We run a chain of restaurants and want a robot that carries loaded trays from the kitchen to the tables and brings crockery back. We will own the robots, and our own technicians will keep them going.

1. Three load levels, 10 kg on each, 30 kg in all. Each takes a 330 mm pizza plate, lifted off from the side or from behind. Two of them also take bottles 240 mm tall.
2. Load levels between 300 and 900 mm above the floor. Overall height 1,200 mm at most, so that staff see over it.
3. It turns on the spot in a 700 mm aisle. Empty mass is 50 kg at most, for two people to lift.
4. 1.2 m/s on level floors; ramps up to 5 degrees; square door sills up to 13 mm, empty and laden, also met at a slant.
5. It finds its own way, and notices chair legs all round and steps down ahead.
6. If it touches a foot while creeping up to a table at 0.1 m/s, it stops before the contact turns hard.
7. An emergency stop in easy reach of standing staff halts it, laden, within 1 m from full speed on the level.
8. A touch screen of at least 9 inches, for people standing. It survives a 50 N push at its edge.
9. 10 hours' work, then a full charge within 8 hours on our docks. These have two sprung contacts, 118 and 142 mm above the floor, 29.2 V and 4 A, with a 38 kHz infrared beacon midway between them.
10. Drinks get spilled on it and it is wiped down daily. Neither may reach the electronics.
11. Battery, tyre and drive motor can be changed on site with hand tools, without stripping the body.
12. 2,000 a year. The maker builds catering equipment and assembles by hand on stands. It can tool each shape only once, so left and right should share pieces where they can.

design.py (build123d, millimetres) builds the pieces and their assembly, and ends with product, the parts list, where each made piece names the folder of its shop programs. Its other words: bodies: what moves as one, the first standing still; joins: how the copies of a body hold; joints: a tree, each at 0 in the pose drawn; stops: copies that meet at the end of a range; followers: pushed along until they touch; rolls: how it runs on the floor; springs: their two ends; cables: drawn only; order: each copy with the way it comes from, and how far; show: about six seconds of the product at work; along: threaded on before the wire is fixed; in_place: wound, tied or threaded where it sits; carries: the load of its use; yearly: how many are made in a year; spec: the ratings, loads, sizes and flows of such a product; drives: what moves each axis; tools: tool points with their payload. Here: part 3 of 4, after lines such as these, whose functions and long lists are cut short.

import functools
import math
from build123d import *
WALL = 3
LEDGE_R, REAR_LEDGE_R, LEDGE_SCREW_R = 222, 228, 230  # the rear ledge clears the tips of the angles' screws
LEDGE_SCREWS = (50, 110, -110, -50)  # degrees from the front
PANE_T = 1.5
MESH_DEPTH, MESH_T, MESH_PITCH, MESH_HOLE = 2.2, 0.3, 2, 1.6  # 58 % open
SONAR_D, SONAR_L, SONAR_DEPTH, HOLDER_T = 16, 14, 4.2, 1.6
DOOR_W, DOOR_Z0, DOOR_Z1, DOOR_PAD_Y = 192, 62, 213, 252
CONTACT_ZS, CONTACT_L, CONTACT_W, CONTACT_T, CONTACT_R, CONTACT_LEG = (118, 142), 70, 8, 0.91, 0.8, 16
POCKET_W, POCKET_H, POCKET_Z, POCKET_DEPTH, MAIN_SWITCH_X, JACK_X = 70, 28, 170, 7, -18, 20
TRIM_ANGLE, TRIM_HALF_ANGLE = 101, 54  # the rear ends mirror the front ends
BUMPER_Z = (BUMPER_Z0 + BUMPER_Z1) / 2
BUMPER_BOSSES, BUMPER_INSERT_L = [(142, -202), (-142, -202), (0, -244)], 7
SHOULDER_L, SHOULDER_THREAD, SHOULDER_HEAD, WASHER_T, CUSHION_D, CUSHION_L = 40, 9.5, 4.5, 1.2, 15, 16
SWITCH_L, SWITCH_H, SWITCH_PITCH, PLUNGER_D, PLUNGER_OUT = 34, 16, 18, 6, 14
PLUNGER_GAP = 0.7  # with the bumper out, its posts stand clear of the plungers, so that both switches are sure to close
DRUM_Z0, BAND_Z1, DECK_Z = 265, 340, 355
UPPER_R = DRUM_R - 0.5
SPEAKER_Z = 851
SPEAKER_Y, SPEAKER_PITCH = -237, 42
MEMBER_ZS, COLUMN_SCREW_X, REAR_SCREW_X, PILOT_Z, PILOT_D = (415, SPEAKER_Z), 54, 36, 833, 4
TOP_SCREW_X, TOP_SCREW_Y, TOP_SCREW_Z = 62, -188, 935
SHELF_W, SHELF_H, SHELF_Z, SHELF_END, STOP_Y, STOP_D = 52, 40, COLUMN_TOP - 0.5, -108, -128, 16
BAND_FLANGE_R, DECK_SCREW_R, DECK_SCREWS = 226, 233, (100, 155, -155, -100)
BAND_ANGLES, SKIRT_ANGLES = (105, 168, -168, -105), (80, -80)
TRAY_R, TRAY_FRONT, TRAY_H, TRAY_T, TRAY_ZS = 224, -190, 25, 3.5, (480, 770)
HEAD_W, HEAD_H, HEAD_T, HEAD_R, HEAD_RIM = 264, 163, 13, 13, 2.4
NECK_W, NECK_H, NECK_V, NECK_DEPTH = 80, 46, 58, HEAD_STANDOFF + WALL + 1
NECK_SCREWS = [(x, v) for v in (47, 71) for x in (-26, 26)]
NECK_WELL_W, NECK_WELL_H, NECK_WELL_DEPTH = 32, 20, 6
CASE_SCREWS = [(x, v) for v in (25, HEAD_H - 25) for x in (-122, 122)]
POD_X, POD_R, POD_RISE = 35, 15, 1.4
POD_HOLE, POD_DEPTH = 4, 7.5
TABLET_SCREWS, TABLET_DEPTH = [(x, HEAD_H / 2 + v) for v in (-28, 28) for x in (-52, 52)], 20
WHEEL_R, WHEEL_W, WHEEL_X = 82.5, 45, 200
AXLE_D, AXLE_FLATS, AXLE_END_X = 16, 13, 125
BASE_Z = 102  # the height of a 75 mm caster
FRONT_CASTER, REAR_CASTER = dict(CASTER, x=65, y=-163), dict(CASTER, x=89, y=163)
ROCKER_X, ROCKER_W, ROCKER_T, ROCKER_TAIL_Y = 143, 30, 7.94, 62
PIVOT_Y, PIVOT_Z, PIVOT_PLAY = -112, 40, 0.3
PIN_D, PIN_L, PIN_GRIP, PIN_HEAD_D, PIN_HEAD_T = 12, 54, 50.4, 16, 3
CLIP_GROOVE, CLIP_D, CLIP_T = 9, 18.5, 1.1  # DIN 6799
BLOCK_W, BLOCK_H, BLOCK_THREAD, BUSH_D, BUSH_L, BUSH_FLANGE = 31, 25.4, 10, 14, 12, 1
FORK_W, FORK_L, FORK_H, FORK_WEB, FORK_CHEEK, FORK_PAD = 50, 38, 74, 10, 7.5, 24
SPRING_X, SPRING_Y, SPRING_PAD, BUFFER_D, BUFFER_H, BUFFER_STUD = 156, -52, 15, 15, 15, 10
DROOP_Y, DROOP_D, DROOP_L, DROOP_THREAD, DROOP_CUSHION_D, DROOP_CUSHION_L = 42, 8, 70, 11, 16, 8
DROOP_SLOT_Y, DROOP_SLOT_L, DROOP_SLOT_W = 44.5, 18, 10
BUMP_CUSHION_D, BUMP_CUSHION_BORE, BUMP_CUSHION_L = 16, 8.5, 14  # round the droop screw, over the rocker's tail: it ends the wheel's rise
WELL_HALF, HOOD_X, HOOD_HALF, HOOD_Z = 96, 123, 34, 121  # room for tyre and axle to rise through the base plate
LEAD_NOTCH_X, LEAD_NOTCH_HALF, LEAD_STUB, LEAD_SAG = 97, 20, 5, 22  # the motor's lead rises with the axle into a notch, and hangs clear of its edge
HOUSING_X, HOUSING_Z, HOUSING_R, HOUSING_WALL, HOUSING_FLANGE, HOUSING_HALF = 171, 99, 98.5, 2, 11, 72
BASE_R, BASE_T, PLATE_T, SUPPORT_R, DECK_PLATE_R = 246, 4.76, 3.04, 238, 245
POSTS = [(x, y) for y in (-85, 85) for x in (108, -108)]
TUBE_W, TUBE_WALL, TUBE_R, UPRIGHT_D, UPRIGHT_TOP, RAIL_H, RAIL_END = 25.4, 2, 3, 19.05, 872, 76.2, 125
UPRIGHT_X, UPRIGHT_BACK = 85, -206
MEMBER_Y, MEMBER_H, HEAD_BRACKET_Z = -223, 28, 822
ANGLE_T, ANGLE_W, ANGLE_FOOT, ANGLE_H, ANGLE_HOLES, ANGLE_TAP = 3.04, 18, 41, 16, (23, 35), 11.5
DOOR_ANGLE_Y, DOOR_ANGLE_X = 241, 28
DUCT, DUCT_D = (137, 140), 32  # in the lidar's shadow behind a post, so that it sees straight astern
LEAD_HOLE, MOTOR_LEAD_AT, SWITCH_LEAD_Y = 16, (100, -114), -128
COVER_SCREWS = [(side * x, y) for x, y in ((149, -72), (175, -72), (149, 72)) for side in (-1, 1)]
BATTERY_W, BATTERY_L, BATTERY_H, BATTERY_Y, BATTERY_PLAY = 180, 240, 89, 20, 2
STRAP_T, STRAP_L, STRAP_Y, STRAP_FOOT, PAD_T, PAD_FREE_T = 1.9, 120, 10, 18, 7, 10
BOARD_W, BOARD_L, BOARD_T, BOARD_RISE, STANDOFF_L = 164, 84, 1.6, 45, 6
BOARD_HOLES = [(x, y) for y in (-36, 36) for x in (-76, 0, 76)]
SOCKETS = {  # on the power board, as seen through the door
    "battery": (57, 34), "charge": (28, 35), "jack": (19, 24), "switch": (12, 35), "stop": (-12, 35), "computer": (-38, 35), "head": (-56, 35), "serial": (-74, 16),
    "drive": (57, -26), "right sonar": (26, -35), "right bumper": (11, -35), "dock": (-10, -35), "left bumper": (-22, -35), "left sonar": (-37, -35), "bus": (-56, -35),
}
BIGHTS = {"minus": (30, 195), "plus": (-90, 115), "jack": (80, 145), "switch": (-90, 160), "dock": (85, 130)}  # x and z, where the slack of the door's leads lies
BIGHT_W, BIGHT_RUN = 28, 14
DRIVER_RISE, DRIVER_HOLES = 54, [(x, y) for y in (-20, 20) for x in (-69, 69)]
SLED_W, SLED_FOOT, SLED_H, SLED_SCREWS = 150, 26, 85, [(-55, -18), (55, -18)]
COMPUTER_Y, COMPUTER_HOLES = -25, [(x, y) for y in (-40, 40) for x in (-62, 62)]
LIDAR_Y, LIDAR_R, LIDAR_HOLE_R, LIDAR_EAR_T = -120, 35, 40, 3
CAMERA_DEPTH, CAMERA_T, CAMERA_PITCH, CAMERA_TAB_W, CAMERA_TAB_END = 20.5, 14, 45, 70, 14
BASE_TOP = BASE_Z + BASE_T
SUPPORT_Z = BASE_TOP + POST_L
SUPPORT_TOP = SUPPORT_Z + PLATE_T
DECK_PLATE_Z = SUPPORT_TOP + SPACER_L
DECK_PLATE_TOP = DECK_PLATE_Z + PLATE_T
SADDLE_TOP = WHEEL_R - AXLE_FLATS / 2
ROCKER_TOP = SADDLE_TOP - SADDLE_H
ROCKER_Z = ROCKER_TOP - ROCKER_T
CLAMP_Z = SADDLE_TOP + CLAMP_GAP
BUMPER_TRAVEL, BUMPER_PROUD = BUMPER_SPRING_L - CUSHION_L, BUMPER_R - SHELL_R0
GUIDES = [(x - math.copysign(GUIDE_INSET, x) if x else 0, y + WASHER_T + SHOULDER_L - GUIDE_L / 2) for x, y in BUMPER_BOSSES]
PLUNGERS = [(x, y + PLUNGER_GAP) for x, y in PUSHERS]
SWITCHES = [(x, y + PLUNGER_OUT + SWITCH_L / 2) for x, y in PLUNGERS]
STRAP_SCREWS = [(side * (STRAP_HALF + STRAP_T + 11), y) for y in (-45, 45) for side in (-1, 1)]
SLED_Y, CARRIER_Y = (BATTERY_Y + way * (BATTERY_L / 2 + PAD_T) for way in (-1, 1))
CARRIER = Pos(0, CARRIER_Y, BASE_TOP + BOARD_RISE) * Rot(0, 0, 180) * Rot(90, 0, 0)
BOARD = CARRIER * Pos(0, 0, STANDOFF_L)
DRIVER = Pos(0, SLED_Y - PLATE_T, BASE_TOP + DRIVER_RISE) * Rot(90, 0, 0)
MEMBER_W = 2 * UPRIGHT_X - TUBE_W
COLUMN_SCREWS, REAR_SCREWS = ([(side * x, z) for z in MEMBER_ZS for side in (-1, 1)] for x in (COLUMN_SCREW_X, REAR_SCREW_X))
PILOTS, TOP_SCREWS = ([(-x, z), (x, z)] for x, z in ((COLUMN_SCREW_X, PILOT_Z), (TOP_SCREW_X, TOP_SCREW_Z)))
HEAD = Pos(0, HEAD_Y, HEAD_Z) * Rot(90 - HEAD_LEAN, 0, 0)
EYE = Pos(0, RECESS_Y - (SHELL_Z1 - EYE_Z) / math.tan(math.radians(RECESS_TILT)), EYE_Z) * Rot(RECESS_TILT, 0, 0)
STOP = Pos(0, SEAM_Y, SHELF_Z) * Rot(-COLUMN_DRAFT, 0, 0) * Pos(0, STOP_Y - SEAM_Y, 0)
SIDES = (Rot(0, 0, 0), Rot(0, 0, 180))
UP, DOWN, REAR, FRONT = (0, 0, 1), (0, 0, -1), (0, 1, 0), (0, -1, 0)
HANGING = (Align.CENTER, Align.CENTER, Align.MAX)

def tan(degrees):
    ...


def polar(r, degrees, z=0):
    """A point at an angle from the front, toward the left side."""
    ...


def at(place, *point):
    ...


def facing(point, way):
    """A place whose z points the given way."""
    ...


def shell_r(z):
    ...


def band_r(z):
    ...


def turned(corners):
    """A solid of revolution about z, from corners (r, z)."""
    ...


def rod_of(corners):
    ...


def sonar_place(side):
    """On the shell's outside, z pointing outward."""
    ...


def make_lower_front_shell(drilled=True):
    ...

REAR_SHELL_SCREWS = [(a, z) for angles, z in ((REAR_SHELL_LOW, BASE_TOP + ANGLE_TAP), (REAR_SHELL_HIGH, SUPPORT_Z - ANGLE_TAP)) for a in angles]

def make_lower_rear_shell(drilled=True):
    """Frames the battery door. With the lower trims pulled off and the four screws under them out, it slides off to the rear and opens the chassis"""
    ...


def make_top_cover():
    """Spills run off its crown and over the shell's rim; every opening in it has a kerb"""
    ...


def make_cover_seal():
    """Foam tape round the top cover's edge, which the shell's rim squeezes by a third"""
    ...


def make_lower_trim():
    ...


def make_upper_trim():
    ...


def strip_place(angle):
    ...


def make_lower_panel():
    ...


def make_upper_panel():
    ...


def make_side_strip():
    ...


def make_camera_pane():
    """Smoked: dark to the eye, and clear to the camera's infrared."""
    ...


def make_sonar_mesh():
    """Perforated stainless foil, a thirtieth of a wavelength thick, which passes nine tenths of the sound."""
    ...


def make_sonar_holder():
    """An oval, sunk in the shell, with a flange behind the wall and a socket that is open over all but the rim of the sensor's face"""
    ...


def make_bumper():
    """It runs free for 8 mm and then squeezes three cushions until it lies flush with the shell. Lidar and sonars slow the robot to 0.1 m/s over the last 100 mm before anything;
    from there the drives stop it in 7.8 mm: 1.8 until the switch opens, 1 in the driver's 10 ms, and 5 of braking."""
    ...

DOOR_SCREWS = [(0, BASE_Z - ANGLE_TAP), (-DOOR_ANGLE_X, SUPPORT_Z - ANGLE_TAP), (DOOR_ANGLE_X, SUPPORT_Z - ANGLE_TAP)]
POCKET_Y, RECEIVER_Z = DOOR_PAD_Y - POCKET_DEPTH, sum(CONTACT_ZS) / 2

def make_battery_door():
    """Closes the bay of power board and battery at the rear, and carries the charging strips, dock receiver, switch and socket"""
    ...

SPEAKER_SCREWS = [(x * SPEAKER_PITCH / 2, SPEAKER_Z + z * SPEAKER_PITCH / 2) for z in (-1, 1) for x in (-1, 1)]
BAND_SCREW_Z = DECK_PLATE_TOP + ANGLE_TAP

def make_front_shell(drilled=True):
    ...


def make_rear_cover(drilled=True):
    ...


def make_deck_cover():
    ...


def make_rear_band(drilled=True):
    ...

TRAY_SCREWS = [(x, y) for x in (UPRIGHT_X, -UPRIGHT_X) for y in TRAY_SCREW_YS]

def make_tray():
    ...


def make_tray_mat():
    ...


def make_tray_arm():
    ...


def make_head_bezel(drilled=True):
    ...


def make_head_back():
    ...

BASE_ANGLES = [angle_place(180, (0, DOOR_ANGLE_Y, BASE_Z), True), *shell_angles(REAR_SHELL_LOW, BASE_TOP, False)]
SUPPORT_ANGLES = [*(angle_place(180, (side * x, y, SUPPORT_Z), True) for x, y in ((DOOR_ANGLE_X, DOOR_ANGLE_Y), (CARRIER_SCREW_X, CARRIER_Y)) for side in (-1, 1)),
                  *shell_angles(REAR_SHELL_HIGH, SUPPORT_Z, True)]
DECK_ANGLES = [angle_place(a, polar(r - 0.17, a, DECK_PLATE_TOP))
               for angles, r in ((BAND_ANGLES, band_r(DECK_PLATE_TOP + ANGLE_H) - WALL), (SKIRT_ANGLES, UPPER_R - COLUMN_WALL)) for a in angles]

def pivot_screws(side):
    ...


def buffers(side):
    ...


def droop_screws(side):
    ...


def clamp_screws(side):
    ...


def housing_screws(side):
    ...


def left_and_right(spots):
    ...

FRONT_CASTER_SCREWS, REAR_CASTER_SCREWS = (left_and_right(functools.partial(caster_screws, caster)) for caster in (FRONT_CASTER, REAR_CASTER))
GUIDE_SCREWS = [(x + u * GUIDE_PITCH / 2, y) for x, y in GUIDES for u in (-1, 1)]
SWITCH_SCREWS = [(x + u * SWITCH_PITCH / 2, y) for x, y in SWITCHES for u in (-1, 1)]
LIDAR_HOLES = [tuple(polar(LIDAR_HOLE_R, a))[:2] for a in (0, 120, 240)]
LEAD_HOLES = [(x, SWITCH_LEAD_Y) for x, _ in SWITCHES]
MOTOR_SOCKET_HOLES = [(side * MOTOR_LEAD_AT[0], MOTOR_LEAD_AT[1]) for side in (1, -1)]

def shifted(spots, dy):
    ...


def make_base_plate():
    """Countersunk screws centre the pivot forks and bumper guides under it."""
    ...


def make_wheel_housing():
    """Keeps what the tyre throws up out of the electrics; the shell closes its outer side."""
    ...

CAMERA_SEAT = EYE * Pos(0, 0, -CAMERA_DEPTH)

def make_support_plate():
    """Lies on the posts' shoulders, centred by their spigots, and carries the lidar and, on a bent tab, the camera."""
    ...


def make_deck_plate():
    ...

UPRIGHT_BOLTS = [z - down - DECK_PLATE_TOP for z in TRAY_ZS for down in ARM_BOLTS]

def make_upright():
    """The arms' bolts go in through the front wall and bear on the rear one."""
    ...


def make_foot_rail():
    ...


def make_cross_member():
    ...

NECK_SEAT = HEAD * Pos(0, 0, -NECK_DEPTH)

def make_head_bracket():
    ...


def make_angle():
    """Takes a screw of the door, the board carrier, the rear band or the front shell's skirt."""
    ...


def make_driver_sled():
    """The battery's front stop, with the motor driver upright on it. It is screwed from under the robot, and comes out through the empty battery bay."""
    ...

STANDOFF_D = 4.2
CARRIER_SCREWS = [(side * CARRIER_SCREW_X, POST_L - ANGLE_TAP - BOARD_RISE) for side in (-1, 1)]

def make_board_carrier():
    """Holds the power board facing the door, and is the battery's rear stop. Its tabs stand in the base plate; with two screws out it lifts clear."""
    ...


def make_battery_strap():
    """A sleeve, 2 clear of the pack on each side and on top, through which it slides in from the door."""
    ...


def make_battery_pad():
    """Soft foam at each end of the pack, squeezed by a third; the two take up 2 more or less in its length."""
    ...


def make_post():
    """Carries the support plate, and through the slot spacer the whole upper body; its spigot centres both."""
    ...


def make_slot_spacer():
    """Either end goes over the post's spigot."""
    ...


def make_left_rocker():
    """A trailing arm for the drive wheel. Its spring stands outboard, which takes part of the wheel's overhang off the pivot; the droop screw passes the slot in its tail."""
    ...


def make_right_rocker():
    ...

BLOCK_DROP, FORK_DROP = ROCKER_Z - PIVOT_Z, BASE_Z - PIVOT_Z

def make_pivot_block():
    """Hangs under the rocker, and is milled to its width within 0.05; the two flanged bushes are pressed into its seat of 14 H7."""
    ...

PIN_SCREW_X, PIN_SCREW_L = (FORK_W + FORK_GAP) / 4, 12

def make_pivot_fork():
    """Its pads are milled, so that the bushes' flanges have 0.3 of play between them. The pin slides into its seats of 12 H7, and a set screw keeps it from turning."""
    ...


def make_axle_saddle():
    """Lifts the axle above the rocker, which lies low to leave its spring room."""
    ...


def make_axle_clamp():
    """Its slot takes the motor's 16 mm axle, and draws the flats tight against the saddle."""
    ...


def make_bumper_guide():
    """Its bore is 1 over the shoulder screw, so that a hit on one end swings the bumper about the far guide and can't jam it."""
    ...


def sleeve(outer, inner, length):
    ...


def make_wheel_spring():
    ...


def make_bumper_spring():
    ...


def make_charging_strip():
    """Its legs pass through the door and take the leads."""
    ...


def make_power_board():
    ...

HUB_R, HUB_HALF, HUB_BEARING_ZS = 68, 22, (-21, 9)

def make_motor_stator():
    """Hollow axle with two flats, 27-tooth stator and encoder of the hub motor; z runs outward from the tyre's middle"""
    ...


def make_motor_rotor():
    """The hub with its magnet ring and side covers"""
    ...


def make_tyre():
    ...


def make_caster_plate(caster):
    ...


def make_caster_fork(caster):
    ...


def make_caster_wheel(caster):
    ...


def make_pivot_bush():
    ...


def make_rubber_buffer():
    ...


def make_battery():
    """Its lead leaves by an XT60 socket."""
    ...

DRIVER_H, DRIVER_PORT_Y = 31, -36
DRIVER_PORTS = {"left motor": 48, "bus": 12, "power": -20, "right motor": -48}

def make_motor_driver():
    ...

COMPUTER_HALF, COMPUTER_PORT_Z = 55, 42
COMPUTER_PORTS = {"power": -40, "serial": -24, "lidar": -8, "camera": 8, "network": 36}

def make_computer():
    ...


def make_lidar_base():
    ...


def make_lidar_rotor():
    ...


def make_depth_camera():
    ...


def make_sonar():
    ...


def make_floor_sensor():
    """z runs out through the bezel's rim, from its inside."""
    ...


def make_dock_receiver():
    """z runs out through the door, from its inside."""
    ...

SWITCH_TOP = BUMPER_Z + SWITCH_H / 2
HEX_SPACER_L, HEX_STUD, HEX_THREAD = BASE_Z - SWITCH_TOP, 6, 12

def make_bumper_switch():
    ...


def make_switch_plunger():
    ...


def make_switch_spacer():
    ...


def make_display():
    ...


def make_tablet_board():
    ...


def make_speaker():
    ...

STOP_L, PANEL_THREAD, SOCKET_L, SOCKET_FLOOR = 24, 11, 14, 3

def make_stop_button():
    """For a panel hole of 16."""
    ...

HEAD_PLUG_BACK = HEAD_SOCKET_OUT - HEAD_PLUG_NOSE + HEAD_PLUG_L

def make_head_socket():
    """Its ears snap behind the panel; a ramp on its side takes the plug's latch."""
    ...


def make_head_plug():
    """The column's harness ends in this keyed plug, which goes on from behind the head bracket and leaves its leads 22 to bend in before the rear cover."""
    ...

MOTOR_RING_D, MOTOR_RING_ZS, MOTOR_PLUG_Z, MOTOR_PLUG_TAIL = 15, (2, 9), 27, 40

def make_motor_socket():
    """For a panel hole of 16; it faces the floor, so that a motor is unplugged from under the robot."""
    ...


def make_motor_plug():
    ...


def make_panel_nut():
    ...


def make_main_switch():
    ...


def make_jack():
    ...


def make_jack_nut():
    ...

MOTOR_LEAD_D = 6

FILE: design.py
def make_grommet(hole, bore, t):
    """Its tapered lip is pushed through the plate from above."""
    r = hole / 2
    with BuildPart() as grommet:
        add(turned([(bore / 2, -2.5), (r - 0.5, -2.5), (r + 1, 0), (r, 0), (r, t), (r + 2.5, t), (r + 2.5, t + 2), (bore / 2, t + 2)]))
    return grommet.part


# ======== Fasteners: the origin is the middle of the face that bears, and the shank points to -z, but the pivot pin's to +z
def screw(d, length, head, key=None, tip=None):
    with BuildPart() as body:
        point = tip or (d / 2 - 0.1 * d, 0.1 * d)
        add(rod_of([(point[0], -length), (d / 2, point[1] - length), *head]))
        with BuildSketch(Plane.XY.offset(head[-1][1])):
            if key:
                RegularPolygon(key / 2, 6, major_radius=False)
            else:
                Rectangle(d * 0.9, d * 0.22)
                Rectangle(d * 0.22, d * 0.9)
        extrude(amount=-0.4 * d, mode=Mode.SUBTRACT)
    return body.part


def make_cap_screw(d, length):
    r, key = {3: (2.75, 2.5), 4: (3.5, 3), 5: (4.25, 4), 6: (5, 5), 8: (6.5, 6)}[d]
    return screw(d, length, [(d / 2, 0), (r, 0), (r, 0.9 * d), (r - 0.09 * d, d)], key)


def make_button_screw(d, length):
    r, key = {3: (2.85, 2), 4: (3.8, 2.5), 5: (4.75, 3), 6: (5.25, 4), 8: (7, 5)}[d]
    return screw(d, length, [(d / 2, 0), (r, 0), (r, 0.08 * d), (0.78 * r, 0.37 * d), (0.42 * r, 0.55 * d)], key)


def make_countersunk_screw(d, length):
    return screw(d, length, [(d / 2, -0.62 * d), (1.12 * d, 0)], {4: 2.5, 5: 3, 6: 4}[d])


def make_tapping_screw(d, length):
    return screw(d, length, [(d / 2, 0), (0.95 * d, 0), (0.95 * d, 0.48 * d), (0.62 * d, 0.83 * d)], tip=(0.1 * d, 0.8 * d))


def make_shoulder_screw():
    """ISO 7379, shoulder 6 on M5."""
    tip = -SHOULDER_L - SHOULDER_THREAD
    with BuildPart() as body:
        add(rod_of([(2.1, tip), (2.5, tip + 0.5), (2.5, -SHOULDER_L), (2.99, -SHOULDER_L), (2.99, 0), (5, 0), (5, SHOULDER_HEAD - 0.5), (4.5, SHOULDER_HEAD)]))
        with BuildSketch(Plane.XY.offset(SHOULDER_HEAD)):
            RegularPolygon(1.5, 6, major_radius=False)
        extrude(amount=-2.5, mode=Mode.SUBTRACT)
    return body.part


def make_droop_screw():
    """ISO 7379, shoulder 8 on M6."""
    r = DROOP_D / 2 - 0.01
    return screw(6, DROOP_L + DROOP_THREAD, [(3, -DROOP_L), (r, -DROOP_L), (r, 0), (6.5, 0), (6.5, 5), (6, 5.5)], 4)


def make_pin_screw():
    return screw(4, PIN_SCREW_L, [(2, 0)], 2)


def make_pivot_pin():
    """Its head bears on the fork's inner cheek, and an E-clip in its groove on the outer one."""
    r, head, groove, end = PIN_D / 2 - 0.005, PIN_HEAD_D / 2, CLIP_GROOVE / 2, PIN_GRIP + CLIP_T + 0.05
    with BuildPart() as body:
        add(rod_of([(head - 0.5, -PIN_HEAD_T), (head, 0.5 - PIN_HEAD_T), (head, 0), (r, 0), (r, PIN_GRIP), (groove, PIN_GRIP), (groove, end), (r, end), (r, PIN_L - 1), (r - 0.6, PIN_L)]))
    return body.part


def make_pivot_clip():
    with BuildPart() as clip:
        with BuildSketch():
            Circle(CLIP_D / 2)
            Circle(CLIP_GROOVE / 2, mode=Mode.SUBTRACT)
            Rectangle(CLIP_D, 0.83 * CLIP_GROOVE, align=(Align.MIN, Align.CENTER), mode=Mode.SUBTRACT)
        extrude(amount=CLIP_T)
    return clip.part


def make_insert(d, length):
    with BuildPart() as insert:
        Cylinder(d / 2 + 0.5, length, align=HANGING)
        Cylinder(d / 2, length, align=HANGING, mode=Mode.SUBTRACT)
    return insert.part


# ======== Assembly
def copies(piece, places):
    return [place * piece for place in places]


def standing(spots, z, way=UP):
    return [facing((x, y, z), way) for x, y in spots]


def both_sides(*places):
    return [side * place for side in SIDES for place in places]


def caster_axles(caster):
    return [Pos(side * caster["x"], caster["y"] + caster["trail"], caster["r"]) * Rot(0, 90, 0) for side in (1, -1)]


def along_guides(run):
    """So far behind the bumper's bosses, pointing to the rear."""
    return [facing((x, y + run, BUMPER_Z), REAR) for x, y in BUMPER_BOSSES]


def foot_screws(angles):
    return [place * Pos(0, y, ANGLE_T) for place in angles for y in ANGLE_HOLES]


AXLE = Pos(WHEEL_X, 0, WHEEL_R) * Rot(0, 90, 0)
TRIM_PLACES = [Rot(0, 0, TRIM_ANGLE), Rot(0, 0, -TRIM_ANGLE)]
FRONT_CASTERS, REAR_CASTERS = ([Pos(side * caster["x"], caster["y"], caster["top"]) for side in (1, -1)] for caster in (FRONT_CASTER, REAR_CASTER))
SPEAKER = Pos(0, SPEAKER_Y, SPEAKER_Z) * Rot(-90, 0, 0)
DOOR = Pos(0, DOOR_PAD_Y, 0) * Rot(-90, 0, 0)
UPRIGHT_Y = UPRIGHT_BACK - UPRIGHT_D / 2
ARM_XS, ROCKER_XS = ((x, -x) for x in (UPRIGHT_X, ROCKER_X))
ANGLES = [*BASE_ANGLES, *SUPPORT_ANGLES, *DECK_ANGLES]
MAIN_SWITCH, JACK = (DOOR * Pos(x, -POCKET_Z, -POCKET_DEPTH) for x in (MAIN_SWITCH_X, JACK_X))
HEAD_SOCKET = NECK_SEAT * Pos(0, NECK_V, NECK_WELL_DEPTH) * Rot(180, 0, 0)
MOTOR_SOCKETS = [Pos(x, y, BASE_Z) * Rot(0, 0, math.copysign(45, x)) * Rot(0, 180, 0) for x, y in MOTOR_SOCKET_HOLES]
PINS = [Location(Plane((side * (ROCKER_X - FORK_W / 2), PIVOT_Y, PIVOT_Z), x_dir=UP, z_dir=(side, 0, 0))) for side in (1, -1)]
FLOOR_SENSOR = HEAD * Pos(POD_X, HEAD_RIM, -POD_DEPTH) * Rot(90, 0, 0)

if __name__ == "__main__":
    small_screw, sunk_screw, column_screw = make_button_screw(3, 6), make_countersunk_screw(5, 16), make_tapping_screw(4.2, 16)
    assembly = Compound(children=[
        Pos(0, 0, BASE_Z) * make_base_plate(),  # Base plate-1
        *copies(make_caster_plate(FRONT_CASTER), FRONT_CASTERS),  # Front caster plate
        *copies(make_caster_fork(FRONT_CASTER), FRONT_CASTERS),  # Front caster fork
        *copies(make_caster_wheel(FRONT_CASTER), caster_axles(FRONT_CASTER)),  # Front caster wheel
        *copies(make_button_screw(6, 8), standing(FRONT_CASTER_SCREWS, BASE_Z - FRONT_CASTER["plate"], DOWN)),  # Front caster screw
        *copies(make_post(), standing(POSTS, BASE_TOP)),  # Post
        *copies(make_button_screw(8, 20), standing(POSTS, BASE_Z, DOWN)),  # Post screw
        *copies(make_wheel_housing(), SIDES),  # Wheel housing
        *copies(small_screw, standing(left_and_right(housing_screws), BASE_TOP + HOUSING_WALL)),  # Housing screw

        *copies(make_motor_stator(), both_sides(AXLE)),  # Hub motor stator
        *copies(make_motor_rotor(), both_sides(AXLE)),  # Hub motor rotor
        *copies(make_tyre(), both_sides(AXLE)),  # Tyre
        *copies(sleeve(22.8, 17, 10), both_sides(*[AXLE * Pos(0, 0, z) for z in HUB_BEARING_ZS])),  # Hub bearing inner ring
        *copies(sleeve(35, 22.9, 10), both_sides(*[AXLE * Pos(0, 0, z) for z in HUB_BEARING_ZS])),  # Hub bearing outer ring
        Pos(0, 0, ROCKER_Z) * make_left_rocker(),  # Left rocker-1
        Pos(0, 0, ROCKER_Z) * make_right_rocker(),  # Right rocker-1
        *copies(make_axle_clamp(), [Pos(x, 0, CLAMP_Z) * Rot(0, 180, 0) for x in ROCKER_XS]),  # Axle clamp
        *copies(make_axle_saddle(), [Pos(x, 0, SADDLE_TOP) for x in ROCKER_XS]),  # Axle saddle
        *copies(make_countersunk_screw(6, 35), standing(left_and_right(clamp_screws), ROCKER_Z, DOWN)),  # Clamp screw
        *copies(make_pivot_block(), [Pos(x, PIVOT_Y, ROCKER_Z) for x in ROCKER_XS]),  # Pivot block
        *copies(sunk_screw, standing(left_and_right(pivot_screws), ROCKER_TOP)),  # Block screw
        *copies(make_pivot_bush(), [facing((x + way * BLOCK_W / 2, PIVOT_Y, PIVOT_Z), (way, 0, 0)) for x in ROCKER_XS for way in (1, -1)]),  # Pivot bush
        *copies(make_pivot_fork(), [Pos(x, PIVOT_Y, BASE_Z) for x in ROCKER_XS]),  # Pivot fork
        *copies(make_pivot_pin(), PINS),  # Pivot pin
        *copies(make_pivot_clip(), [place * Pos(0, 0, PIN_GRIP) for place in PINS]),  # Pivot clip
        *copies(make_pin_screw(), [facing((x - PIN_SCREW_X, PIVOT_Y + PIN_D / 2 + PIN_SCREW_L, PIVOT_Z), REAR) for x in ROCKER_XS]),  # Pin screw
        *copies(sunk_screw, standing(left_and_right(pivot_screws), BASE_TOP)),  # Fork screw
        *copies(make_rubber_buffer(), [*standing(left_and_right(buffers), ROCKER_TOP), *standing(left_and_right(buffers), BASE_Z, DOWN)]),  # Rubber buffer
        *copies(make_wheel_spring(), standing(left_and_right(buffers), ROCKER_TOP)),  # Wheel spring
        *copies(make_droop_screw(), standing(left_and_right(droop_screws), BASE_Z - DROOP_L, DOWN)),  # Droop screw
        *copies(sleeve(DROOP_CUSHION_D, DROOP_D - 0.2, DROOP_CUSHION_L), standing(left_and_right(droop_screws), BASE_Z - DROOP_L)),  # Droop cushion
        *copies(sleeve(BUMP_CUSHION_D, BUMP_CUSHION_BORE, BUMP_CUSHION_L), standing(left_and_right(droop_screws), BASE_Z, DOWN)),  # Bump cushion
        *copies(make_motor_socket(), MOTOR_SOCKETS),  # Motor socket
        *copies(make_panel_nut(), [place * Pos(0, 0, -BASE_T) for place in MOTOR_SOCKETS]),  # Motor socket nut
        *copies(make_motor_plug(), MOTOR_SOCKETS),  # Motor plug
        *copies(make_caster_plate(REAR_CASTER), REAR_CASTERS),  # Caster plate
        *copies(make_caster_fork(REAR_CASTER), REAR_CASTERS),  # Caster fork
        *copies(make_caster_wheel(REAR_CASTER), caster_axles(REAR_CASTER)),  # Caster wheel
        *copies(make_button_screw(6, 8), standing(REAR_CASTER_SCREWS, BASE_Z - REAR_CASTER["plate"], DOWN)),  # Caster screw

        *copies(make_angle(), ANGLES),  # Angle
        *copies(small_screw, foot_screws(ANGLES)),  # Angle screw
        Pos(0, BATTERY_Y, BASE_TOP) * make_battery(),  # Battery-1
        Pos(0, STRAP_Y, BASE_TOP) * make_battery_strap(),  # Battery strap-1
        *copies(make_battery_pad(), [Pos(0, y, BASE_TOP + BOARD_RISE) * Rot(way * 90, 0, 0) for y, way in ((SLED_Y, -1), (CARRIER_Y, 1))]),  # Battery pad
        *copies(make_button_screw(4, 6), standing(shifted(STRAP_SCREWS, STRAP_Y), BASE_TOP + STRAP_T)),  # Strap screw
        CARRIER * make_board_carrier(),  # Board carrier-1
        *copies(small_screw, [CARRIER * Pos(x, y, STRAP_T) for x, y in CARRIER_SCREWS]),  # Carrier screw
        *copies(sleeve(STANDOFF_D, 3, STANDOFF_L), [CARRIER * Pos(x, y) for x, y in BOARD_HOLES]),  # Standoff
        BOARD * make_power_board(),  # Power board-1
        *copies(small_screw, [BOARD * Pos(x, y, BOARD_T) for x, y in BOARD_HOLES]),  # Board screw
        Pos(0, SLED_Y, BASE_TOP) * make_driver_sled(),  # Driver sled-1
        *copies(make_button_screw(4, 8), standing(shifted(SLED_SCREWS, SLED_Y), BASE_Z, DOWN)),  # Sled screw
        DRIVER * make_motor_driver(),  # Motor driver-1
        *copies(make_button_screw(4, 6), [DRIVER * Pos(x, y, 2) for x, y in DRIVER_HOLES]),  # Driver screw

        Pos(0, 0, SUPPORT_Z) * make_support_plate(),  # Support plate-1
        Pos(0, LIDAR_Y, SUPPORT_TOP) * make_lidar_base(),  # Lidar base-1
        Pos(0, LIDAR_Y, SUPPORT_TOP) * make_lidar_rotor(),  # Lidar rotor-1
        CAMERA_SEAT * make_depth_camera(),  # Depth camera-1
        *copies(small_screw, standing(shifted(LIDAR_HOLES, LIDAR_Y), SUPPORT_TOP + LIDAR_EAR_T)),  # Lidar screw
        *copies(make_button_screw(3, 8), [CAMERA_SEAT * facing((x * CAMERA_PITCH / 2, 0, -PLATE_T), DOWN) for x in (-1, 1)]),  # Camera screw
        *copies(make_grommet(DUCT_D, 26, PLATE_T), [Pos(*DUCT, z) for z in (SUPPORT_Z, DECK_PLATE_Z)]),  # Grommet
        *copies(make_grommet(LEAD_HOLE, MOTOR_LEAD_D, BASE_T), standing(LEAD_HOLES, BASE_Z)),  # Lead grommet

        Pos() * make_lower_front_shell(),  # Lower front shell-1
        Pos() * make_lower_rear_shell(),  # Lower rear shell-1
        *copies(small_screw, [Pos(polar(LEDGE_SCREW_R, a, SUPPORT_TOP + WALL)) for a in LEDGE_SCREWS]),  # Shell screw
        *copies(make_button_screw(3, 8), [facing(polar(shell_r(z) + 0.03, a, z), polar(1, a)) for a, z in REAR_SHELL_SCREWS]),  # Rear shell screw
        Pos() * make_top_cover(),  # Top cover-1
        Pos() * make_cover_seal(),  # Cover seal-1
        *copies(small_screw, standing(COVER_SCREWS, SUPPORT_TOP + WALL)),  # Cover screw
        EYE * Pos(0, 0, -WALL - PANE_T) * make_camera_pane(),  # Camera pane-1
        *copies(make_sonar_holder(), [sonar_place(1), sonar_place(-1)]),  # Sonar holder
        *copies(make_sonar_mesh(), [sonar_place(side) * Pos(0, 0, -MESH_DEPTH - MESH_T) for side in (1, -1)]),  # Sonar mesh
        *copies(make_sonar(), [sonar_place(side) * Pos(0, 0, -SONAR_DEPTH) for side in (1, -1)]),  # Ultrasonic sensor
        *copies(make_lower_trim(), TRIM_PLACES),  # Lower trim
        *copies(make_lower_panel(), TRIM_PLACES),  # Lower panel
        *copies(make_side_strip(), [strip_place(TRIM_ANGLE), strip_place(-TRIM_ANGLE)]),  # Side strip

        Pos() * make_bumper(),  # Bumper-1
        *copies(make_insert(5, BUMPER_INSERT_L), along_guides(0)),  # Bumper insert
        *copies(sleeve(CUSHION_D, 5.3, WASHER_T), along_guides(0)),  # Bumper washer
        *copies(make_bumper_guide(), [Pos(x, y, BASE_Z) for x, y in GUIDES]),  # Bumper guide
        *copies(sunk_screw, standing(GUIDE_SCREWS, BASE_TOP)),  # Guide screw
        *copies(make_bumper_spring(), along_guides(WASHER_T)),  # Bumper spring
        *copies(sleeve(CUSHION_D, 10, CUSHION_L), along_guides(WASHER_T + BUMPER_TRAVEL)),  # Bumper cushion
        *copies(make_shoulder_screw(), along_guides(WASHER_T + SHOULDER_L)),  # Shoulder screw
        *copies(make_switch_spacer(), standing(SWITCH_SCREWS, BASE_Z)),  # Switch spacer
        *copies(make_bumper_switch(), [Pos(x, y, BUMPER_Z) for x, y in SWITCHES]),  # Bumper switch
        *copies(make_switch_plunger(), [facing((x, y, BUMPER_Z), REAR) for x, y in PLUNGERS]),  # Switch plunger
        *copies(make_cap_screw(3, 25), standing(SWITCH_SCREWS, SWITCH_TOP - SWITCH_H, DOWN)),  # Switch screw

        Pos() * make_battery_door(),  # Battery door-1
        *copies(small_screw, [facing((x, DOOR_ANGLE_Y + 2.5, z), REAR) for x, z in DOOR_SCREWS]),  # Door screw
        *copies(make_charging_strip(), [DOOR * Pos(0, -z) * Rot(0, 0, 90) for z in CONTACT_ZS]),  # Charging strip
        DOOR * Pos(0, -RECEIVER_Z, -WALL) * make_dock_receiver(),  # Dock receiver-1
        MAIN_SWITCH * make_main_switch(),  # Main switch-1
        JACK * make_jack(),  # Charge socket-1
        JACK * Pos(0, 0, -WALL - 4) * make_jack_nut(),  # Socket nut-1

        *copies(make_slot_spacer(), standing(POSTS, SUPPORT_TOP)),  # Slot spacer
        Pos(0, 0, DECK_PLATE_Z) * make_deck_plate(),  # Deck plate-1
        *copies(make_cap_screw(8, 65), standing(POSTS, DECK_PLATE_TOP)),  # Deck bolt
        *copies(make_upright(), [Pos(x, UPRIGHT_Y, DECK_PLATE_TOP) for x in ARM_XS]),  # Upright
        *copies(make_foot_rail(), [Pos(x, UPRIGHT_BACK, DECK_PLATE_TOP + RAIL_H / 2) for x in ARM_XS]),  # Foot rail
        Pos(0, MEMBER_Y, MEMBER_ZS[0]) * Rot(-90, 0, 0) * make_cross_member(),  # Cross member-1
        Pos() * make_head_bracket(),  # Head bracket-1
        Pos(0, COMPUTER_Y, DECK_PLATE_TOP) * make_computer(),  # Navigation computer-1
        *copies(make_button_screw(3, 5), standing(shifted(COMPUTER_HOLES, COMPUTER_Y), DECK_PLATE_TOP + 2)),  # Computer screw

        *copies(make_tray_arm(), [Pos(x, 0, z) for z in TRAY_ZS for x in ARM_XS]),  # Tray arm
        *copies(make_cap_screw(6, 16), [facing((x, UPRIGHT_BACK - TUBE_WALL, DECK_PLATE_TOP + z), FRONT) for x in ARM_XS for z in UPRIGHT_BOLTS]),  # Arm bolt
        *copies(make_tray(), [Pos(0, 0, z) for z in TRAY_ZS]),  # Tray
        *copies(make_countersunk_screw(4, 12), [Pos(x, y, z + TRAY_T) for z in TRAY_ZS for x, y in TRAY_SCREWS]),  # Tray screw
        *copies(make_tray_mat(), [Pos(0, 0, z + TRAY_T) for z in TRAY_ZS]),  # Tray mat

        Pos() * make_front_shell(),  # Front shell-1
        SPEAKER * make_speaker(),  # Speaker-1
        *copies(make_tapping_screw(2.9, 9.5), [facing((x, SPEAKER_Y + 2, z), REAR) for x, z in SPEAKER_SCREWS]),  # Speaker screw
        Pos() * make_rear_cover(),  # Rear cover-1
        STOP * make_stop_button(),  # Stop button-1
        STOP * Pos(0, 0, -WALL) * make_panel_nut(),  # Stop button nut-1
        *copies(column_screw, [*(facing((x, MEMBER_Y + PLATE_T, z), REAR) for x, z in COLUMN_SCREWS), *(facing((x, TOP_SCREW_Y + 2.5, z), REAR) for x, z in TOP_SCREWS)]),  # Column screw
        *copies(make_button_screw(4, 8), [facing((x, MEMBER_Y + PLATE_T + 2.5, z), REAR) for x, z in REAR_SCREWS]),  # Rear cover screw
        *copies(make_button_screw(3, 8), [facing(polar(UPPER_R, a, BAND_SCREW_Z), polar(1, a)) for a in SKIRT_ANGLES]),  # Skirt screw
        Pos() * make_deck_cover(),  # Deck cover-1
        Pos() * make_rear_band(),  # Rear band-1
        *copies(make_tapping_screw(3.5, 13), [facing(polar(DECK_SCREW_R, a, BAND_Z1 - WALL), DOWN) for a in DECK_SCREWS]),  # Deck screw
        *copies(make_button_screw(3, 8), [facing(polar(band_r(BAND_SCREW_Z) + 0.03, a, BAND_SCREW_Z), polar(1, a)) for a in BAND_ANGLES]),  # Band screw
        *copies(make_upper_trim(), TRIM_PLACES),  # Upper trim
        *copies(make_upper_panel(), TRIM_PLACES),  # Upper panel

        HEAD * make_head_bezel(),  # Head bezel-1
        HEAD * make_display(),  # Touch display-1
        HEAD * make_head_back(),  # Head back-1
        HEAD * make_tablet_board(),  # Android board-1
        FLOOR_SENSOR * make_floor_sensor(),  # Floor sensor-1
        HEAD_SOCKET * make_head_socket(),  # Head socket-1
        HEAD_SOCKET * make_head_plug(),  # Head plug-1
        *copies(make_tapping_screw(2.9, 9.5), [HEAD * Pos(x, v, BOARD_T - TABLET_DEPTH) for x, v in TABLET_SCREWS]),  # Android board screw
        *copies(make_tapping_screw(2.9, 9.5), [HEAD * place for place in standing(CASE_SCREWS, -HEAD_T, DOWN)]),  # Case screw
        *copies(make_insert(4, 8), [HEAD * place for place in standing(NECK_SCREWS, -NECK_DEPTH, DOWN)]),  # Neck insert
        *copies(make_cap_screw(4, 10), [NECK_SEAT * place for place in standing(NECK_SCREWS, -PLATE_T, DOWN)]),  # Neck screw
    ])

# ======== Product
def each(name, *span):
    """Copies 1 to n, or first to last."""
    first, last = span if len(span) == 2 else (1, *span)
    return [f"{name}-{k}" for k in range(first, last + 1)]


def made(name, material, finish):
    return {name: {"folder": name.lower().replace(" ", "_"), "material": material, "finish": finish}}


def unit(bought, finish, grams, **more):
    return {"bought": bought, "finish": finish, "grams": grams, **more}


def thread(d, pitch, start, end, male=False):
    return {"male": male, "d": d, "pitch": pitch, "from": list(start), "to": list(end)}


def put(names, way=UP, travel=40):
    return {"put": [names] if isinstance(names, str) else names, "from": [round(v, 4) for v in way], "travel": travel}


def group(name, steps, way=UP, travel=40):
    return [{"group": name, "steps": steps}, put("@" + name, way, travel)]


def lead(d, finish, corners, moving=None):
    """A cable along straight runs, with bends of a little over three diameters. All but its last bend and run may ride on a moving body."""
    points = [Vector(*c) for c in corners]
    ways = [(b - a).normalized() for a, b in zip(points, points[1:])]
    stations = [(points[0], ways[0])]
    for here, before, after in zip(points[1:], ways, ways[1:]):
        reach = max(3.2 * d * tan(before.get_angle(after) / 2), 2)
        stations += [(here - before * reach, before), (here + after * reach, after)]
    stations.append((points[-1], ways[-1]))
    through = [[moving if moving and k < len(stations) - 3 else "frame", [round(v, 2) for v in p], [round(v, 3) for v in way]] for k, (p, way) in enumerate(stations)]
    return {"d": d, "finish": finish + " rubber", "through": through}


def out_of(socket, lane, dx=0, dz=0):
    """From a socket of the power board toward the door, as far as the lane's y."""
    start = at(BOARD, *SOCKETS[socket], BOARD_T) + Vector(dx, 0, dz)
    return [start, Vector(start.X, lane, start.Z)]


def to_door(socket, bight, end, dx=0):
    """From a socket to a terminal on the door, with a bight of slack: the door stands 125 off while a hand reaches plugs and fuses."""
    (x, z), far = BIGHTS[bight], end.Y - BIGHT_RUN
    return [*out_of(socket, far - BIGHT_W, dx), (x, far - BIGHT_W, z), (x, far, z), (end.X, far, end.Z), end]


LANE_Z = HOOD_Z + 10


def round_carrier(socket, lane, x, y):
    """From a socket sideways past the board carrier, and forward beside the battery, over the wheel housing's hood, as far as y."""
    start, turn = out_of(socket, lane)
    return [start, turn, (x, lane, turn.Z), (x, 2 * HOOD_HALF, LANE_Z), (x, y, LANE_Z)]


def into_driver(port, run):
    return [at(DRIVER, DRIVER_PORTS[port], DRIVER_PORT_Y, DRIVER_H + out) for out in (run, 0)]


def motor_lead(side, socket):
    """From the axle to its plug, in a free loop that takes up the rocker's swing."""
    turn, end = (at(socket, 0, MOTOR_PLUG_TAIL + run, MOTOR_PLUG_Z) for run in (50, 0))
    return [*((side * x, 0, WHEEL_R) for x in (AXLE_END_X, AXLE_END_X - LEAD_STUB)), (turn.X, 0, WHEEL_R - LEAD_SAG), turn, end]


def motor_pigtail(hand, socket):
    start, port = at(socket, 0, 0, -SOCKET_L), into_driver(f"{hand} motor", 24)
    top = port[0].Z + 42
    return [start, (start.X, start.Y, top), (port[0].X, port[0].Y, top), *port]


def bumper_lead(hand, side):
    x, y = SWITCHES[0]
    gland_y, low = y + SWITCH_L / 2 - 5, SWITCH_TOP + 18
    return [*round_carrier(f"{hand} bumper", 190, side * 132, SWITCH_LEAD_Y), *((side * x, SWITCH_LEAD_Y, z) for z in (LANE_Z, low)), *((side * x, gland_y, z) for z in (low, SWITCH_TOP))]


RISERS = {"head": (-4.5, 8), "computer": (0, 0), "stop": (4.5, 8), "serial": (9, -2), "camera": (3, -9), "lidar": (-7, -3)}  # the leads' places in the chimney


def up_duct(name, low, high):
    return [Vector(*DUCT, z) + Vector(*RISERS[name]) for z in (low, high)]


def from_board_up(socket, lane, high):
    start, turn = out_of(socket, lane)
    foot, top = up_duct(socket, turn.Z, high)
    return [start, turn, (foot.X, lane, turn.Z), foot, top]


PORT_Z = DECK_PLATE_TOP + COMPUTER_PORT_Z


def into_computer(port):
    return [(COMPUTER_PORTS[port], COMPUTER_Y + COMPUTER_HALF + y, PORT_Z) for y in (26, 3)]


def to_computer(run, port):
    """On from the chimney's top, round the foot rail's end."""
    return [*run, (COMPUTER_PORTS[port], run[-1].Y, run[-1].Z), *into_computer(port)]


def up_leg(run, side, y, top):
    """On across the deck plate, forward beside the computer, and up the column between the window and an upright."""
    x, (_, back, z) = side * (MEMBER_W / 2 - 6), run[-1]
    return [*run, (x, back, z), (x, y, z), (x, y, top)]


def into_head(x, y=-1, run=14):
    return [at(HEAD_SOCKET, x, y, HEAD_PLUG_BACK + z) for z in (run, 0)]


def folded(start, fold, end, depths):
    """A flat lead in the head: out to its fold at one depth under the glass, and back at the other."""
    out, back = depths
    return [at(HEAD, *spot, -depth) for spot, depth in ((start, out), (fold, out), (fold, back), (end, back))]


def bump_angle():
    """How far a rocker rises before its tail meets the rim of the bump cushion."""
    reach, under = DROOP_Y - PIVOT_Y + BUMP_CUSHION_D / 2, BASE_Z - BUMP_CUSHION_L - PIVOT_Z
    return round(math.degrees(math.atan2(under, reach) - math.asin((ROCKER_TOP - PIVOT_Z) / math.hypot(reach, under))), 2)


def droop_angle():
    """How far it sinks before the edges of its slot meet the cushion."""
    reach, top = DROOP_Y - PIVOT_Y + math.sqrt(DROOP_CUSHION_D ** 2 - DROOP_SLOT_W ** 2) / 2, BASE_Z - DROOP_L + DROOP_CUSHION_L - PIVOT_Z
    return round(math.degrees(math.atan2(top, reach) - math.asin(BLOCK_DROP / math.hypot(reach, top))), 2)


HANDS = {"left": 1, "right": -1}
ROCKER_RANGE = [droop_angle(), bump_angle()]
CASTERS = [(caster, side, name, k) for caster, name in ((FRONT_CASTER, "Front caster"), (REAR_CASTER, "Caster")) for k, side in enumerate(HANDS.values(), 1)]
HUB_MOTOR = "brushless hub motor 6.5 inch 24 V 150 W, direct drive, with Hall sensors and 1024-line encoder"
SWIVEL_CASTER = "swivel castor 75 with top plate and soft polyurethane tread, 60 kg"
LIDAR = "360 degree lidar with brushless motor 5 V 2 W"
PLUNGER_SWITCH = "long-travel plunger switch 24 V 1 A, normally closed, opens after 0.5 mm of its 14 mm travel"
PANEL_NUT = unit("panel nut M16x1", "black plastic", 1, threads=[thread(STOP_D, 1, (0, 0, 0), (0, 0, -3))])
PANEL_BUSH = [thread(STOP_D, 1, (0, 0, 0), (0, 0, -PANEL_THREAD), True)]
WHITE, BLACK, GREY = "#eef1f3 plastic", "#1c1c1e plastic", "#77797c plastic"
STEEL, ALUMINIUM = "mild steel S235", "aluminium 6061-T6"
HEAD_OUT, EYE_OUT, STOP_OUT, FLOOR_OUT = (at(place, 0, 0, 1) - place.position for place in (HEAD, EYE, STOP, FLOOR_SENSOR))


def share(name, k, count):
    """The copies of the left (1) or the right (2) side."""
    return each(name, count * (k - 1) + 1, count * k)


def drive_module(k, hand):
    """It goes in from under the finished robot, and comes out that way for a new tyre or motor: plug, droop screw, set screw, clip and pin, with the front caster swivelled aside."""
    motor = [f"Hub motor stator-{k}", f"Hub motor rotor-{k}", f"Tyre-{k}", *share("Hub bearing inner ring", k, 2), *share("Hub bearing outer ring", k, 2)]
    bushes = share("Pivot bush", k, 2)
    return [
        *group(f"drive module {k}", [
            put(f"Pivot block-{k}"), put(bushes[0], (1, 0, 0)), put(bushes[1], (-1, 0, 0)), put(f"{hand.title()} rocker-1"), put(share("Block screw", k, 4)),
            put(f"Axle saddle-{k}"), put(motor, UP, 180), put(f"Axle clamp-{k}"), put(share("Clamp screw", k, 2), DOWN), put(f"Rubber buffer-{k}"), put(f"Wheel spring-{k}")], DOWN, 200),
        put(f"Pivot pin-{k}", (-HANDS[hand], 0, 0), 60), put(f"Pivot clip-{k}", DOWN), put(f"Pin screw-{k}", REAR, 15),
        *group(f"droop stop {k}", [put(f"Droop screw-{k}"), put(f"Droop cushion-{k}", UP, 90)], DOWN, 100)]


product = {
    "name": "Restaurant tray delivery robot",
    "yearly": 2000,
    "pieces": {
        **made("Lower front shell", "ABS", WHITE), **made("Lower rear shell", "ABS", WHITE),
        **made("Front shell", "ABS", WHITE), **made("Rear band", "ABS", WHITE), **made("Battery door", "ABS", WHITE),
        **made("Lower panel", "ABS", WHITE), **made("Upper panel", "ABS", WHITE),
        **made("Sonar mesh", "stainless steel 304", "stainless steel"), **made("Sonar holder", "ABS", WHITE), **made("Wheel housing", "ABS", BLACK),
        **made("Lower trim", "ABS", GREY), **made("Upper trim", "ABS", GREY), **made("Side strip", "acrylic", GREY),
        **made("Top cover", "ABS", BLACK), **made("Rear cover", "ABS", BLACK), **made("Deck cover", "ABS", "#2e2e31 plastic"), **made("Bumper", "ABS", BLACK),
        **made("Tray", "ABS", BLACK), **made("Tray mat", "silicone", "#48484b rubber"), **made("Camera pane", "acrylic", "#0c0c0e clear"),
        **made("Head bezel", "PC-ABS", "#dcdfe1 plastic"), **made("Head back", "PC-ABS", "#dcdfe1 plastic"),
        **made("Base plate", STEEL, "black paint"), **made("Support plate", STEEL, "zinc steel"), **made("Deck plate", STEEL, "black paint"),
        **made("Upright", STEEL, "black paint"), **made("Foot rail", STEEL, "black paint"), **made("Cross member", STEEL, "black paint"),
        **made("Head bracket", STEEL, "black paint"), **made("Angle", STEEL, "zinc steel"), **made("Battery strap", STEEL, "zinc steel"), **made("Driver sled", STEEL, "zinc steel"),
        **made("Post", "free-cutting steel 11SMnPb30", "zinc steel"), **made("Slot spacer", ALUMINIUM, "#1c1c1e paint"), **made("Board carrier", STEEL, "zinc steel"),
        **made("Left rocker", STEEL, "zinc steel"), **made("Right rocker", STEEL, "zinc steel"), **made("Pivot fork", "aluminium 6063-T6", "aluminium"),
        **made("Pivot block", ALUMINIUM, "aluminium"), **made("Axle clamp", ALUMINIUM, "aluminium"), **made("Bumper guide", ALUMINIUM, "aluminium"),
        **made("Axle saddle", ALUMINIUM, "aluminium"),
        **made("Tray arm", ALUMINIUM, "#1c1c1e paint"), **made("Wheel spring", "spring steel", "steel"), **made("Bumper spring", "stainless steel 304", "stainless steel"),
        **made("Charging strip", "brass C260", "nickel"), **made("Battery pad", "foam", "black rubber"), **made("Power board", "FR4", "green plastic"),

        "Hub motor stator": unit(HUB_MOTOR, "steel", 1250, material="steel"), "Hub motor rotor": unit(HUB_MOTOR, "dark grey paint", 1200, material="aluminium"),
        "Tyre": unit(HUB_MOTOR, "#2a2a2c rubber", 400, material="rubber"),
        "Hub bearing inner ring": unit(HUB_MOTOR, "steel", 12, material="steel"), "Hub bearing outer ring": unit(HUB_MOTOR, "steel", 27, material="steel"),
        **{f"{name} {part}": unit(SWIVEL_CASTER, finish, grams, material=material) for name in ("Front caster", "Caster")
           for part, finish, grams, material in (("plate", "zinc steel", 110, "steel"), ("fork", "zinc steel", 110, "steel"), ("wheel", "dark grey plastic", 100, "PA6"))},
        "Battery": unit("lithium iron phosphate battery pack 25.6 V 20 Ah with protection board and thermistor", "#1f5fb0 plastic", 5000),
        "Motor driver": unit("dual-channel servo driver for hub motors 24 V 2 x 15 A, RS-485, with logic supply, enable and forward-limit inputs", "blackened steel", 450, material="aluminium"),
        "Navigation computer": unit("navigation computer 12 V 18 W with fan, inertial unit and Wi-Fi", "dark grey paint", 600, material="aluminium"),
        "Android board": unit("Android computer board 12 V 5 W with audio amplifier", "green paint", 60),
        "Touch display": unit("10.1 inch touch display with cover glass 3 W", "#101012 plastic", 380),
        "Speaker": unit("loudspeaker 50 mm 4 ohm 3 W", "black plastic", 60),
        "Lidar base": unit(LIDAR, "black plastic", 110), "Lidar rotor": unit(LIDAR, "black plastic", 80),
        "Depth camera": unit("depth camera 5 V 2 W USB", "black plastic", 40, threads=[thread(3, 0.5, (x * CAMERA_PITCH / 2, 0, 0), (x * CAMERA_PITCH / 2, 0, 7)) for x in (-1, 1)]),
        "Ultrasonic sensor": unit("ultrasonic range sensor 40 kHz 5 V", "light grey plastic", 6),
        "Bumper switch": unit(PLUNGER_SWITCH, "black plastic", 22), "Switch plunger": unit(PLUNGER_SWITCH, "steel", 2),
        "Floor sensor": unit("time-of-flight range sensor module, 8 x 8 zones over 45 degrees, 4 m, 5 V", "black plastic", 1),
        "Dock receiver": unit("infrared beacon receiver module 38 kHz 5 V", "black plastic", 3),
        "Stop button": unit("emergency stop button 16 mm with 30 mm head, two normally closed contacts, 24 V 3 A", "red plastic", 25, threads=PANEL_BUSH), "Stop button nut": PANEL_NUT,
        "Head socket": unit("Micro-Fit 3.0 panel socket, 12 poles, 5 A, with pigtail", "black plastic", 4, material="PA6"),
        "Head plug": unit("Micro-Fit 3.0 cable plug with latch, 12 poles, 5 A", "black plastic", 3, material="PA6"),
        "Motor socket": unit("keyed hybrid panel socket M16, 3 poles 20 A and 8 poles 2 A, with pigtail", "nickel", 15,
                             threads=[*PANEL_BUSH, thread(MOTOR_RING_D, 1, *((0, 0, z) for z in MOTOR_RING_ZS), True)]), "Motor socket nut": PANEL_NUT,
        "Motor plug": unit("keyed hybrid angled plug, 3 poles 20 A and 8 poles 2 A", "black plastic", 25, threads=[thread(MOTOR_RING_D, 1, *((0, 0, z) for z in MOTOR_RING_ZS))]),
        "Main switch": {"bought": "SWITCH rocker"}, "Charge socket": {"bought": "JACK 5.5x2.1"}, "Socket nut": {"bought": "ISO4035 M8x1"},
        "Pivot bush": unit("PTFE-lined flanged plain bush 12x14x12", "bronze", 5, material="bronze"),
        "Rubber buffer": unit("rubber buffer 15 x 15 with M4 stud", "black rubber", 4, material="rubber", threads=[thread(4, 0.7, (0, 0, 0), (0, 0, -BUFFER_STUD), True)]),
        "Pivot pin": unit("headed pin 12 g6 x 54 with E-clip groove, hardened and ground", "stainless steel", 52, material="stainless steel 420"),
        "Droop screw": unit("shoulder screw ISO 7379, 8 x 70, M6", "steel", 35, material="steel", threads=[thread(6, 1, (0, 0, -DROOP_L), (0, 0, -DROOP_L - DROOP_THREAD), True)]),
        "Droop cushion": unit("polyurethane buffer sleeve 7.8x16x8, 90 Shore A", "black rubber", 1.5, material="rubber"),
        "Bump cushion": unit("polyurethane buffer sleeve 8.5x16x14, 90 Shore A", "black rubber", 2.5, material="rubber"),
        "Bumper cushion": unit("polyurethane buffer sleeve 10x15x16, 90 Shore A", "black rubber", 2, material="rubber"),
        "Bumper washer": unit("large washer ISO 7093, 5.3x15x1.2", "zinc steel", 1.5, material="steel"),
        "Switch spacer": unit("hexagon spacer M3 x 50, male and female", "nickel", 11, material="brass",
                              threads=[thread(3, 0.5, (0, 0, 0), (0, 0, HEX_STUD), True), thread(3, 0.5, (0, 0, -HEX_SPACER_L), (0, 0, HEX_THREAD - HEX_SPACER_L))]),
        "Cover seal": unit("self-adhesive closed-cell EPDM foam tape 3 x 5", "black rubber", 3, material="foam"),
        "Grommet": unit("rubber grommet for a 32 mm hole", "black rubber", 4, material="rubber"),
        "Lead grommet": unit("rubber grommet for a 16 mm hole", "black rubber", 1, material="rubber"),
        "Shoulder screw": unit("shoulder screw ISO 7379, 6 x 40, M5", "steel", 13, material="steel", threads=[thread(5, 0.8, (0, 0, -SHOULDER_L), (0, 0, -SHOULDER_L - SHOULDER_THREAD), True)]),
        "Standoff": {"bought": "STANDOFF M3x6"}, "Bumper insert": {"bought": "INSERT M5x7"}, "Neck insert": {"bought": "INSERT M4x8"},
        # Screws that go into tapped metal are bought with a nylon locking patch, which their names can't say
        **{name + " screw": {"bought": "ISO7380 M3x6"} for name in ("Angle", "Board", "Carrier", "Housing", "Shell", "Cover", "Door", "Lidar")},
        **{name + " screw": {"bought": "TAPPING 2.9x9.5"} for name in ("Speaker", "Android board", "Case")},
        **{name: {"bought": size} for name, size in {
            "Front caster screw": "ISO7380 M6x8", "Caster screw": "ISO7380 M6x8", "Post screw": "ISO7380 M8x20", "Sled screw": "ISO7380 M4x8", "Rear cover screw": "ISO7380 M4x8",
            "Strap screw": "ISO7380 M4x6", "Driver screw": "ISO7380 M4x6", "Camera screw": "ISO7380 M3x8", "Band screw": "ISO7380 M3x8", "Skirt screw": "ISO7380 M3x8",
            "Computer screw": "ISO7380 M3x5", "Neck screw": "ISO4762 M4x10", "Switch screw": "ISO4762 M3x25", "Deck bolt": "ISO4762 M8x65", "Arm bolt": "ISO4762 M6x16",
            "Clamp screw": "ISO10642 M6x35", "Block screw": "ISO10642 M5x16", "Fork screw": "ISO10642 M5x16", "Guide screw": "ISO10642 M5x16", "Tray screw": "ISO10642 M4x12",
            "Column screw": "TAPPING 4.2x16", "Deck screw": "TAPPING 3.5x13", "Rear shell screw": "ISO7380 M3x8", "Pin screw": "ISO4026 M4x12",
            "Pivot clip": "DIN6799 9"}.items()},
    },
    "bodies": {
        "frame": ["Base plate-1"],
        **{f"{hand} rocker": [f"{hand.title()} rocker-1", *(f"{name}-{k}" for name in ("Pivot block", "Axle saddle", "Axle clamp", "Hub motor stator", "Rubber buffer")),
                              *(copy for name in ("Clamp screw", "Pivot bush", "Hub bearing inner ring") for copy in share(name, k, 2)),
                              *share("Block screw", k, 4)] for k, hand in enumerate(HANDS, 1)},
        **{f"{hand} wheel": [f"Hub motor rotor-{k}", f"Tyre-{k}", *share("Hub bearing outer ring", k, 2)] for k, hand in enumerate(HANDS, 1)},
        **{f"caster {part} {n}": [f"{name} {part}-{k}"] for part in ("fork", "wheel") for n, (_, _, name, k) in enumerate(CASTERS, 1)},
        "bumper": ["Bumper-1", *each("Bumper insert", 3), *each("Bumper washer", 3), *each("Shoulder screw", 3)],
        **{f"plunger {k}": [f"Switch plunger-{k}"] for k in (1, 2)},
        "lidar rotor": ["Lidar rotor-1"],
    },
    "joins": [
        # The column frame is MIG welded in a jig
        *([f"{tube}-{k}", "Deck plate-1", "weld"] for tube in ("Upright", "Foot rail") for k in (1, 2)),
        *([other, f"Upright-{k}", "weld"] for k in (1, 2) for other in (f"Foot rail-{k}", "Cross member-1", "Head bracket-1")),
        *([bush, f"Pivot block-{k}", "press"] for k in (1, 2) for bush in share("Pivot bush", k, 2)),
        *([f"Droop cushion-{k}", f"Droop screw-{k}", "press"] for k in (1, 2)),
        *([name, "Board carrier-1", "press"] for name in each("Standoff", 6)),
        *([name, "Bumper-1", "press"] for name in each("Bumper insert", 3)),
        *([name, "Head back-1", "press"] for name in each("Neck insert", 4)),
        *([f"{level} trim-{k}", shell, "snap"] for k in (1, 2)
          for level, shell in (("Lower", "Lower front shell-1"), ("Lower", "Lower rear shell-1"), ("Upper", "Front shell-1"), ("Upper", "Rear band-1"))),
        *([name, "Lower front shell-1", "glue"] for name in ("Camera pane-1", *each("Sonar holder", 2))),
        *([f"{name}-{k}", f"{on}-{k}", "glue"] for k in (1, 2)
          for name, on in (("Ultrasonic sensor", "Sonar holder"), ("Sonar mesh", "Sonar holder"), ("Side strip", "Lower trim"), ("Lower panel", "Lower trim"), ("Upper panel", "Upper trim"))),
        *([name, "Battery door-1", "glue"] for name in (*each("Charging strip", 2), "Dock receiver-1")),
        *([name, "Head bezel-1", "glue"] for name in ("Touch display-1", "Floor sensor-1")),
        ["Cover seal-1", "Top cover-1", "glue"],
        ["Battery pad-1", "Driver sled-1", "glue"], ["Battery pad-2", "Board carrier-1", "glue"],
        *([f"Bumper cushion-{k}", f"Bumper guide-{k}", "glue"] for k in (1, 2, 3)),
        *([name, "Base plate-1", "glue"] for name in each("Bump cushion", 2)),
        ["Main switch-1", "Battery door-1", "snap"], ["Head socket-1", "Head back-1", "snap"], ["Head plug-1", "Head socket-1", "snap"],
        *([f"Tray mat-{k}", f"Tray-{k}", "rests"] for k in (1, 2)),
    ],
    "joints": [
        # The body stands on four casters, and springs press the drive wheels down, each by itself. These rise by 17 and sink by 10; a sill of 13, crossed at 0.15 m/s, takes 13 and 7.5 of that
        *({"name": f"{hand} suspension", "type": "hinge", "on": "frame", "moves": f"{hand} rocker", "at": [side * ROCKER_X, PIVOT_Y, PIVOT_Z], "axis": [1, 0, 0], "range": ROCKER_RANGE}
          for hand, side in HANDS.items()),
        *({"name": f"{hand} wheel", "type": "hinge", "on": f"{hand} rocker", "moves": f"{hand} wheel", "at": [side * WHEEL_X, 0, WHEEL_R], "axis": [1, 0, 0]} for hand, side in HANDS.items()),
        *({"name": f"caster swivel {n}", "type": "hinge", "on": "frame", "moves": f"caster fork {n}", "at": [side * c["x"], c["y"], c["top"]], "axis": list(UP)}
          for n, (c, side, *_) in enumerate(CASTERS, 1)),
        *({"name": f"caster roll {n}", "type": "hinge", "on": f"caster fork {n}", "moves": f"caster wheel {n}", "at": [side * c["x"], c["y"] + c["trail"], c["r"]], "axis": [1, 0, 0]}
          for n, (c, side, *_) in enumerate(CASTERS, 1)),
        {"name": "bumper", "type": "slide", "on": "frame", "moves": "bumper", "at": [*GUIDES[2], BUMPER_Z], "axis": list(REAR), "range": [0, BUMPER_TRAVEL]},
        *({"name": f"plunger {k}", "type": "slide", "on": "frame", "moves": f"plunger {k}", "at": [x, y, BUMPER_Z], "axis": list(REAR), "range": [0, BUMPER_TRAVEL - PLUNGER_GAP]}
          for k, (x, y) in enumerate(SWITCHES, 1)),
        {"name": "lidar", "type": "hinge", "on": "frame", "moves": "lidar rotor", "at": [0, LIDAR_Y, SUPPORT_TOP], "axis": list(UP)},
    ],
    "followers": [{"joint": f"plunger {k}", "between": [f"Switch plunger-{k}", "Bumper-1"], "toward": -1} for k in (1, 2)],
